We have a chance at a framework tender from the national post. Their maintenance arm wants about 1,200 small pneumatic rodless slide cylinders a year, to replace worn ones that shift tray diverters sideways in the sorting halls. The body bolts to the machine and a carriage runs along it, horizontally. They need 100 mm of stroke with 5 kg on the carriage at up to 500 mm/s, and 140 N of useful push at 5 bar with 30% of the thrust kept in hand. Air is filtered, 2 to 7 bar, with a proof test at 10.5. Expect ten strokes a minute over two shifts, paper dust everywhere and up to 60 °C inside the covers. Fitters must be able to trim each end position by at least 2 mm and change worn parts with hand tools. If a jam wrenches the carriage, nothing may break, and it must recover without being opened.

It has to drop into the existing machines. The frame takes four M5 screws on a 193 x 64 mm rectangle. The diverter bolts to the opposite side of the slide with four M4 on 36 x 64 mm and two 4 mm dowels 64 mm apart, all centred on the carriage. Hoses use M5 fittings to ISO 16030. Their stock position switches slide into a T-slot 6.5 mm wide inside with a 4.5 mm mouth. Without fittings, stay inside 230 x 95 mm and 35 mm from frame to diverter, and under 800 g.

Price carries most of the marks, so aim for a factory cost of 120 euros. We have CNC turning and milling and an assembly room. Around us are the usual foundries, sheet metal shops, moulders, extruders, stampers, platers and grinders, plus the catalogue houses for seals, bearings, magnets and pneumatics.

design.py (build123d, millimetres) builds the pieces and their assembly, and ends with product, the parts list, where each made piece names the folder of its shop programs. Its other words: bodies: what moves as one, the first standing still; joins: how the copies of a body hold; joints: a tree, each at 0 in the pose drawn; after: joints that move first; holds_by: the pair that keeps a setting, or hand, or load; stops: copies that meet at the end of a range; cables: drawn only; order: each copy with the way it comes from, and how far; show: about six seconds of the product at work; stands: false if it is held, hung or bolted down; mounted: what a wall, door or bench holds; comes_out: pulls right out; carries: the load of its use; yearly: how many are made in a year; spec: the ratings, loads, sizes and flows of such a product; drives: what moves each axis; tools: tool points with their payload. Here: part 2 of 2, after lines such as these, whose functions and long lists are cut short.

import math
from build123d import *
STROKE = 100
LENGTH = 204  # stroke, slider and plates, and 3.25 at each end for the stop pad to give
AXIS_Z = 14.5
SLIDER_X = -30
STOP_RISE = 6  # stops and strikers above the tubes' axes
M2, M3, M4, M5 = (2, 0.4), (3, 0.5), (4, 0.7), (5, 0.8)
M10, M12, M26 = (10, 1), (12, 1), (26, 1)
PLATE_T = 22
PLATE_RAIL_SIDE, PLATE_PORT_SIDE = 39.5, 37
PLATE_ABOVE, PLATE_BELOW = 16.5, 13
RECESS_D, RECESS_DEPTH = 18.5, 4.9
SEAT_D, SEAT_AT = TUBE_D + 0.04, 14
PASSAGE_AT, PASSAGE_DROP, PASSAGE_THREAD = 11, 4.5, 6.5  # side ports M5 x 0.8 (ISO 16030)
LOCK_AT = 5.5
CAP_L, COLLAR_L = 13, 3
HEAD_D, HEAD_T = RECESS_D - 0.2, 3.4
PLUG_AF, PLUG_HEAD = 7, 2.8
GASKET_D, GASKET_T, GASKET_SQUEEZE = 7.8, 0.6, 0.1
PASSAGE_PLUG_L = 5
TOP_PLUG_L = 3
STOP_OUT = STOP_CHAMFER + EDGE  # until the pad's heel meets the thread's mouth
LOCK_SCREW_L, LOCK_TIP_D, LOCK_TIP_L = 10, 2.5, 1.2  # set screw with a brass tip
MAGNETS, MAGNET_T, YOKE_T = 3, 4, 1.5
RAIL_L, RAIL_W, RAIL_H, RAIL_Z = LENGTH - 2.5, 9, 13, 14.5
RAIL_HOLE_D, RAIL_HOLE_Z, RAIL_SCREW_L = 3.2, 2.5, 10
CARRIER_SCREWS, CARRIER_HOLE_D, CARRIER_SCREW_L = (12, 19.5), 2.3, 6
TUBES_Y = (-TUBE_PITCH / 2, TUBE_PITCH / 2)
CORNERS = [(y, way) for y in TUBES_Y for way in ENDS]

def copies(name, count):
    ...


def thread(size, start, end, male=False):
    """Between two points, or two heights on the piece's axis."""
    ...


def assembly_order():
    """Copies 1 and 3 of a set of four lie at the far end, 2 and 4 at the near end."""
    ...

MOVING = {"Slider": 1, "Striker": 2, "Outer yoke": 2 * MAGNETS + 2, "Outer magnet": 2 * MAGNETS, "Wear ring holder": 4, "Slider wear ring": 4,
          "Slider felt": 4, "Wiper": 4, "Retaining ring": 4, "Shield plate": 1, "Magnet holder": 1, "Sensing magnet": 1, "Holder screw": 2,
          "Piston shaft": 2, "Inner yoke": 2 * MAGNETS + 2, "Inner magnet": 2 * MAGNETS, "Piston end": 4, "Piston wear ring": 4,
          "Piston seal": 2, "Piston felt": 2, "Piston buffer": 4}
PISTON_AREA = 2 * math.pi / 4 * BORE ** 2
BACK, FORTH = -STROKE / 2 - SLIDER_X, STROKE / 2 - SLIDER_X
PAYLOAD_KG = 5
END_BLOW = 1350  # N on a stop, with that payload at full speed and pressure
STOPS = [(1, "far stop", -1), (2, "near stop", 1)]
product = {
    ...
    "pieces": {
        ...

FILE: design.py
        "Plug gasket": {"bought": f"M5 port gasket {GASKET_D} x {M5[0]} x {GASKET_T}, NBR on a steel core", "material": "rubber NBR", "finish": "black rubber"},
        "Passage plug": {"bought": f"ISO4026 M5x{PASSAGE_PLUG_L}"},
        "Top plug": {"bought": f"ISO4026 M5x{TOP_PLUG_L}", "finish": "stainless steel"},
        "Lock screw": {"bought": f"brass-tipped set screw M4x{LOCK_SCREW_L}", "material": "steel", "finish": "blackened steel",
                       "threads": [thread(M4, 0, -LOCK_SCREW_L, True)]},
        "Rail screw": {"bought": f"ISO4762 M3x{RAIL_SCREW_L}", "finish": "stainless steel"},
        "Holder screw": {"bought": f"ISO7045 M2x{CARRIER_SCREW_L}", "finish": "stainless steel"},
    },
    "bodies": {"frame": ["End plate A-1", "End plate B-1"], "slider": [copy for name, count in MOVING.items() for copy in copies(name, count)],
               **{name: [f"Stop bolt-{n}", f"Stop pad-{n}", f"Pad ferrule-{n}"] for n, name, way in STOPS}},
    "joins": [
        *[[f"Tube-{(n + 1) // 2}", f"Tube cap-{n}", "crimp"] for n in range(1, 5)],
        *[[f"Stop pad-{n}", f"Stop bolt-{n}", "snap"] for n in (1, 2)],
        *[[f"Stop pad-{n}", f"Pad ferrule-{n}", "overmould"] for n in (1, 2)],
        ["Top plug-1", "End plate A-1", "glue"],
        *[[f"{screw}-{n}", f"End plate {plate}-1", "glue"] for screw in ("Passage plug", "Rail screw", "Lock screw") for n, plate in enumerate("AB", 1)],
        *[[f"Fixing screw-{n}", f"Tube cap-{n}", "glue"] for n in range(1, 5)],
        *[[f"Piston end-{n}", f"Piston shaft-{(n + 1) // 2}", "glue"] for n in range(1, 5)],
        *[[copy, "Slider-1", "glue"] for name in ("Retaining ring", "Striker", "Holder screw") for copy in copies(name, MOVING[name])],
        *[[f"Inner magnet-{n}", f"Outer magnet-{n}", "magnet"] for n in (1, MAGNETS + 1)],
    ],
    "joints": [
        {"name": "stroke", "type": "slide", "on": "frame", "moves": "slider", "at": [SLIDER_X, TUBES_Y[0], AXIS_Z], "axis": [1, 0, 0], "range": [BACK, FORTH]},
        # Each stop is set with a key, from flush to 3 in for strokes of 100 to 94, and locked by its set screw.
        # For a new pad it screws right out inward, between the tubes, with the slider at mid-stroke.
        *[{"name": name, "type": "screw", "on": "frame", "moves": name, "at": [way * (LENGTH / 2 - LOCK_AT), 0, AXIS_Z + STOP_RISE], "axis": [-way, 0, 0],
           "pitch": M12[1], "range": [round(-360 * STOP_OUT / M12[1]), 360 * PLATE_T / M12[1]], "after": {"stroke": -SLIDER_X},
           "comes_out": True, "holds_by": [f"Lock screw-{n}", f"Stop bolt-{n}"]}
          for n, name, way in STOPS],
    ],
    "stops": [{"joint": "stroke", "at": BACK, "between": ["Striker-1", "Stop pad-1"]}, {"joint": "stroke", "at": FORTH, "between": ["Striker-2", "Stop pad-2"]}],
    "drives": [{"joint": "stroke", "by": ["Tube-1", "Piston end-2"], "rated": round(0.5 * PISTON_AREA), "peak": round(0.7 * PISTON_AREA), "speed": 500, "brake": False}],
    "tools": [{"on": "Slider-1", "at": [SLIDER_X, 0, 0], "payload_kg": PAYLOAD_KG}],
    # Supply: air at 0.2 to 0.7 MPa from the user's 5/2 valve, throttles and dump valve, which is the stop circuit.
    # Ports A and B stand open in the plates' sides, away from the rail. A drives toward +x and B back; each feeds both tubes
    # through its cross passage. The end ports and the top port of plate A are spares, and are plugged.
    # The slider closes to under 3 on each plate, so the machine that carries the slide must guard it.
    # No electric rail: switches for the T-slot are ordered apart, and none is fitted.
    "cables": [],
    "order": assembly_order(),
    "show": [{"move": {"stroke": FORTH}, "seconds": 1.2}, {"move": {"stroke": BACK}, "seconds": 1.4}, {"move": {"stroke": FORTH}, "seconds": 1.4},
             {"move": {"stroke": BACK}, "seconds": 1.4}, {"move": {"stroke": 0}, "seconds": 0.6}],
    "carries": [{"on": ["Slider-1"], "newtons": round(9.81 * PAYLOAD_KG)}],
    "stands": False,
    "mounted": ["End plate A-1", "End plate B-1"],
    "spec": {
        "grams": 640,
        "size": [LENGTH + 2 * (PLUG_HEAD + GASKET_T - GASKET_SQUEEZE + HEAD_T - RECESS_DEPTH), PLATE_PORT_SIDE + PLATE_RAIL_SIDE + RAIL_W, AXIS_Z + PLATE_ABOVE],
        "mates": [["End plate A-1", "M5"], ["End plate B-1", "M5"], ["Slider-1", "M4"]],
        # The working load is 70% of the thrust at 0.5 MPa
        "work": [{"drive": "stroke", "by": "fluid", "out": "stroke", "travel": STROKE, "newtons": 140, "rated": round(0.5 * PISTON_AREA)}],
        "loads": [{"in": "Tube-1", "bar": 10.5}, {"in": "Tube-2", "bar": 10.5}, {"joint": "stroke", "newtons": round(0.7 * PISTON_AREA)},
                  *[{"on": f"Stop bolt-{n}", "newtons": END_BLOW, "way": [way, 0, 0]} for n, name, way in STOPS]],
        "flows": [{"of": "air", "bar": 7, "in": [way * (LENGTH / 2 - PASSAGE_AT), PLATE_PORT_SIDE - 1, AXIS_Z - PASSAGE_DROP],
                   "out": [way * (LENGTH / 2 - SEAT_AT - CAP_L - 2), y, AXIS_Z], "bore": 1.5} for y, way in CORNERS],
    },
}
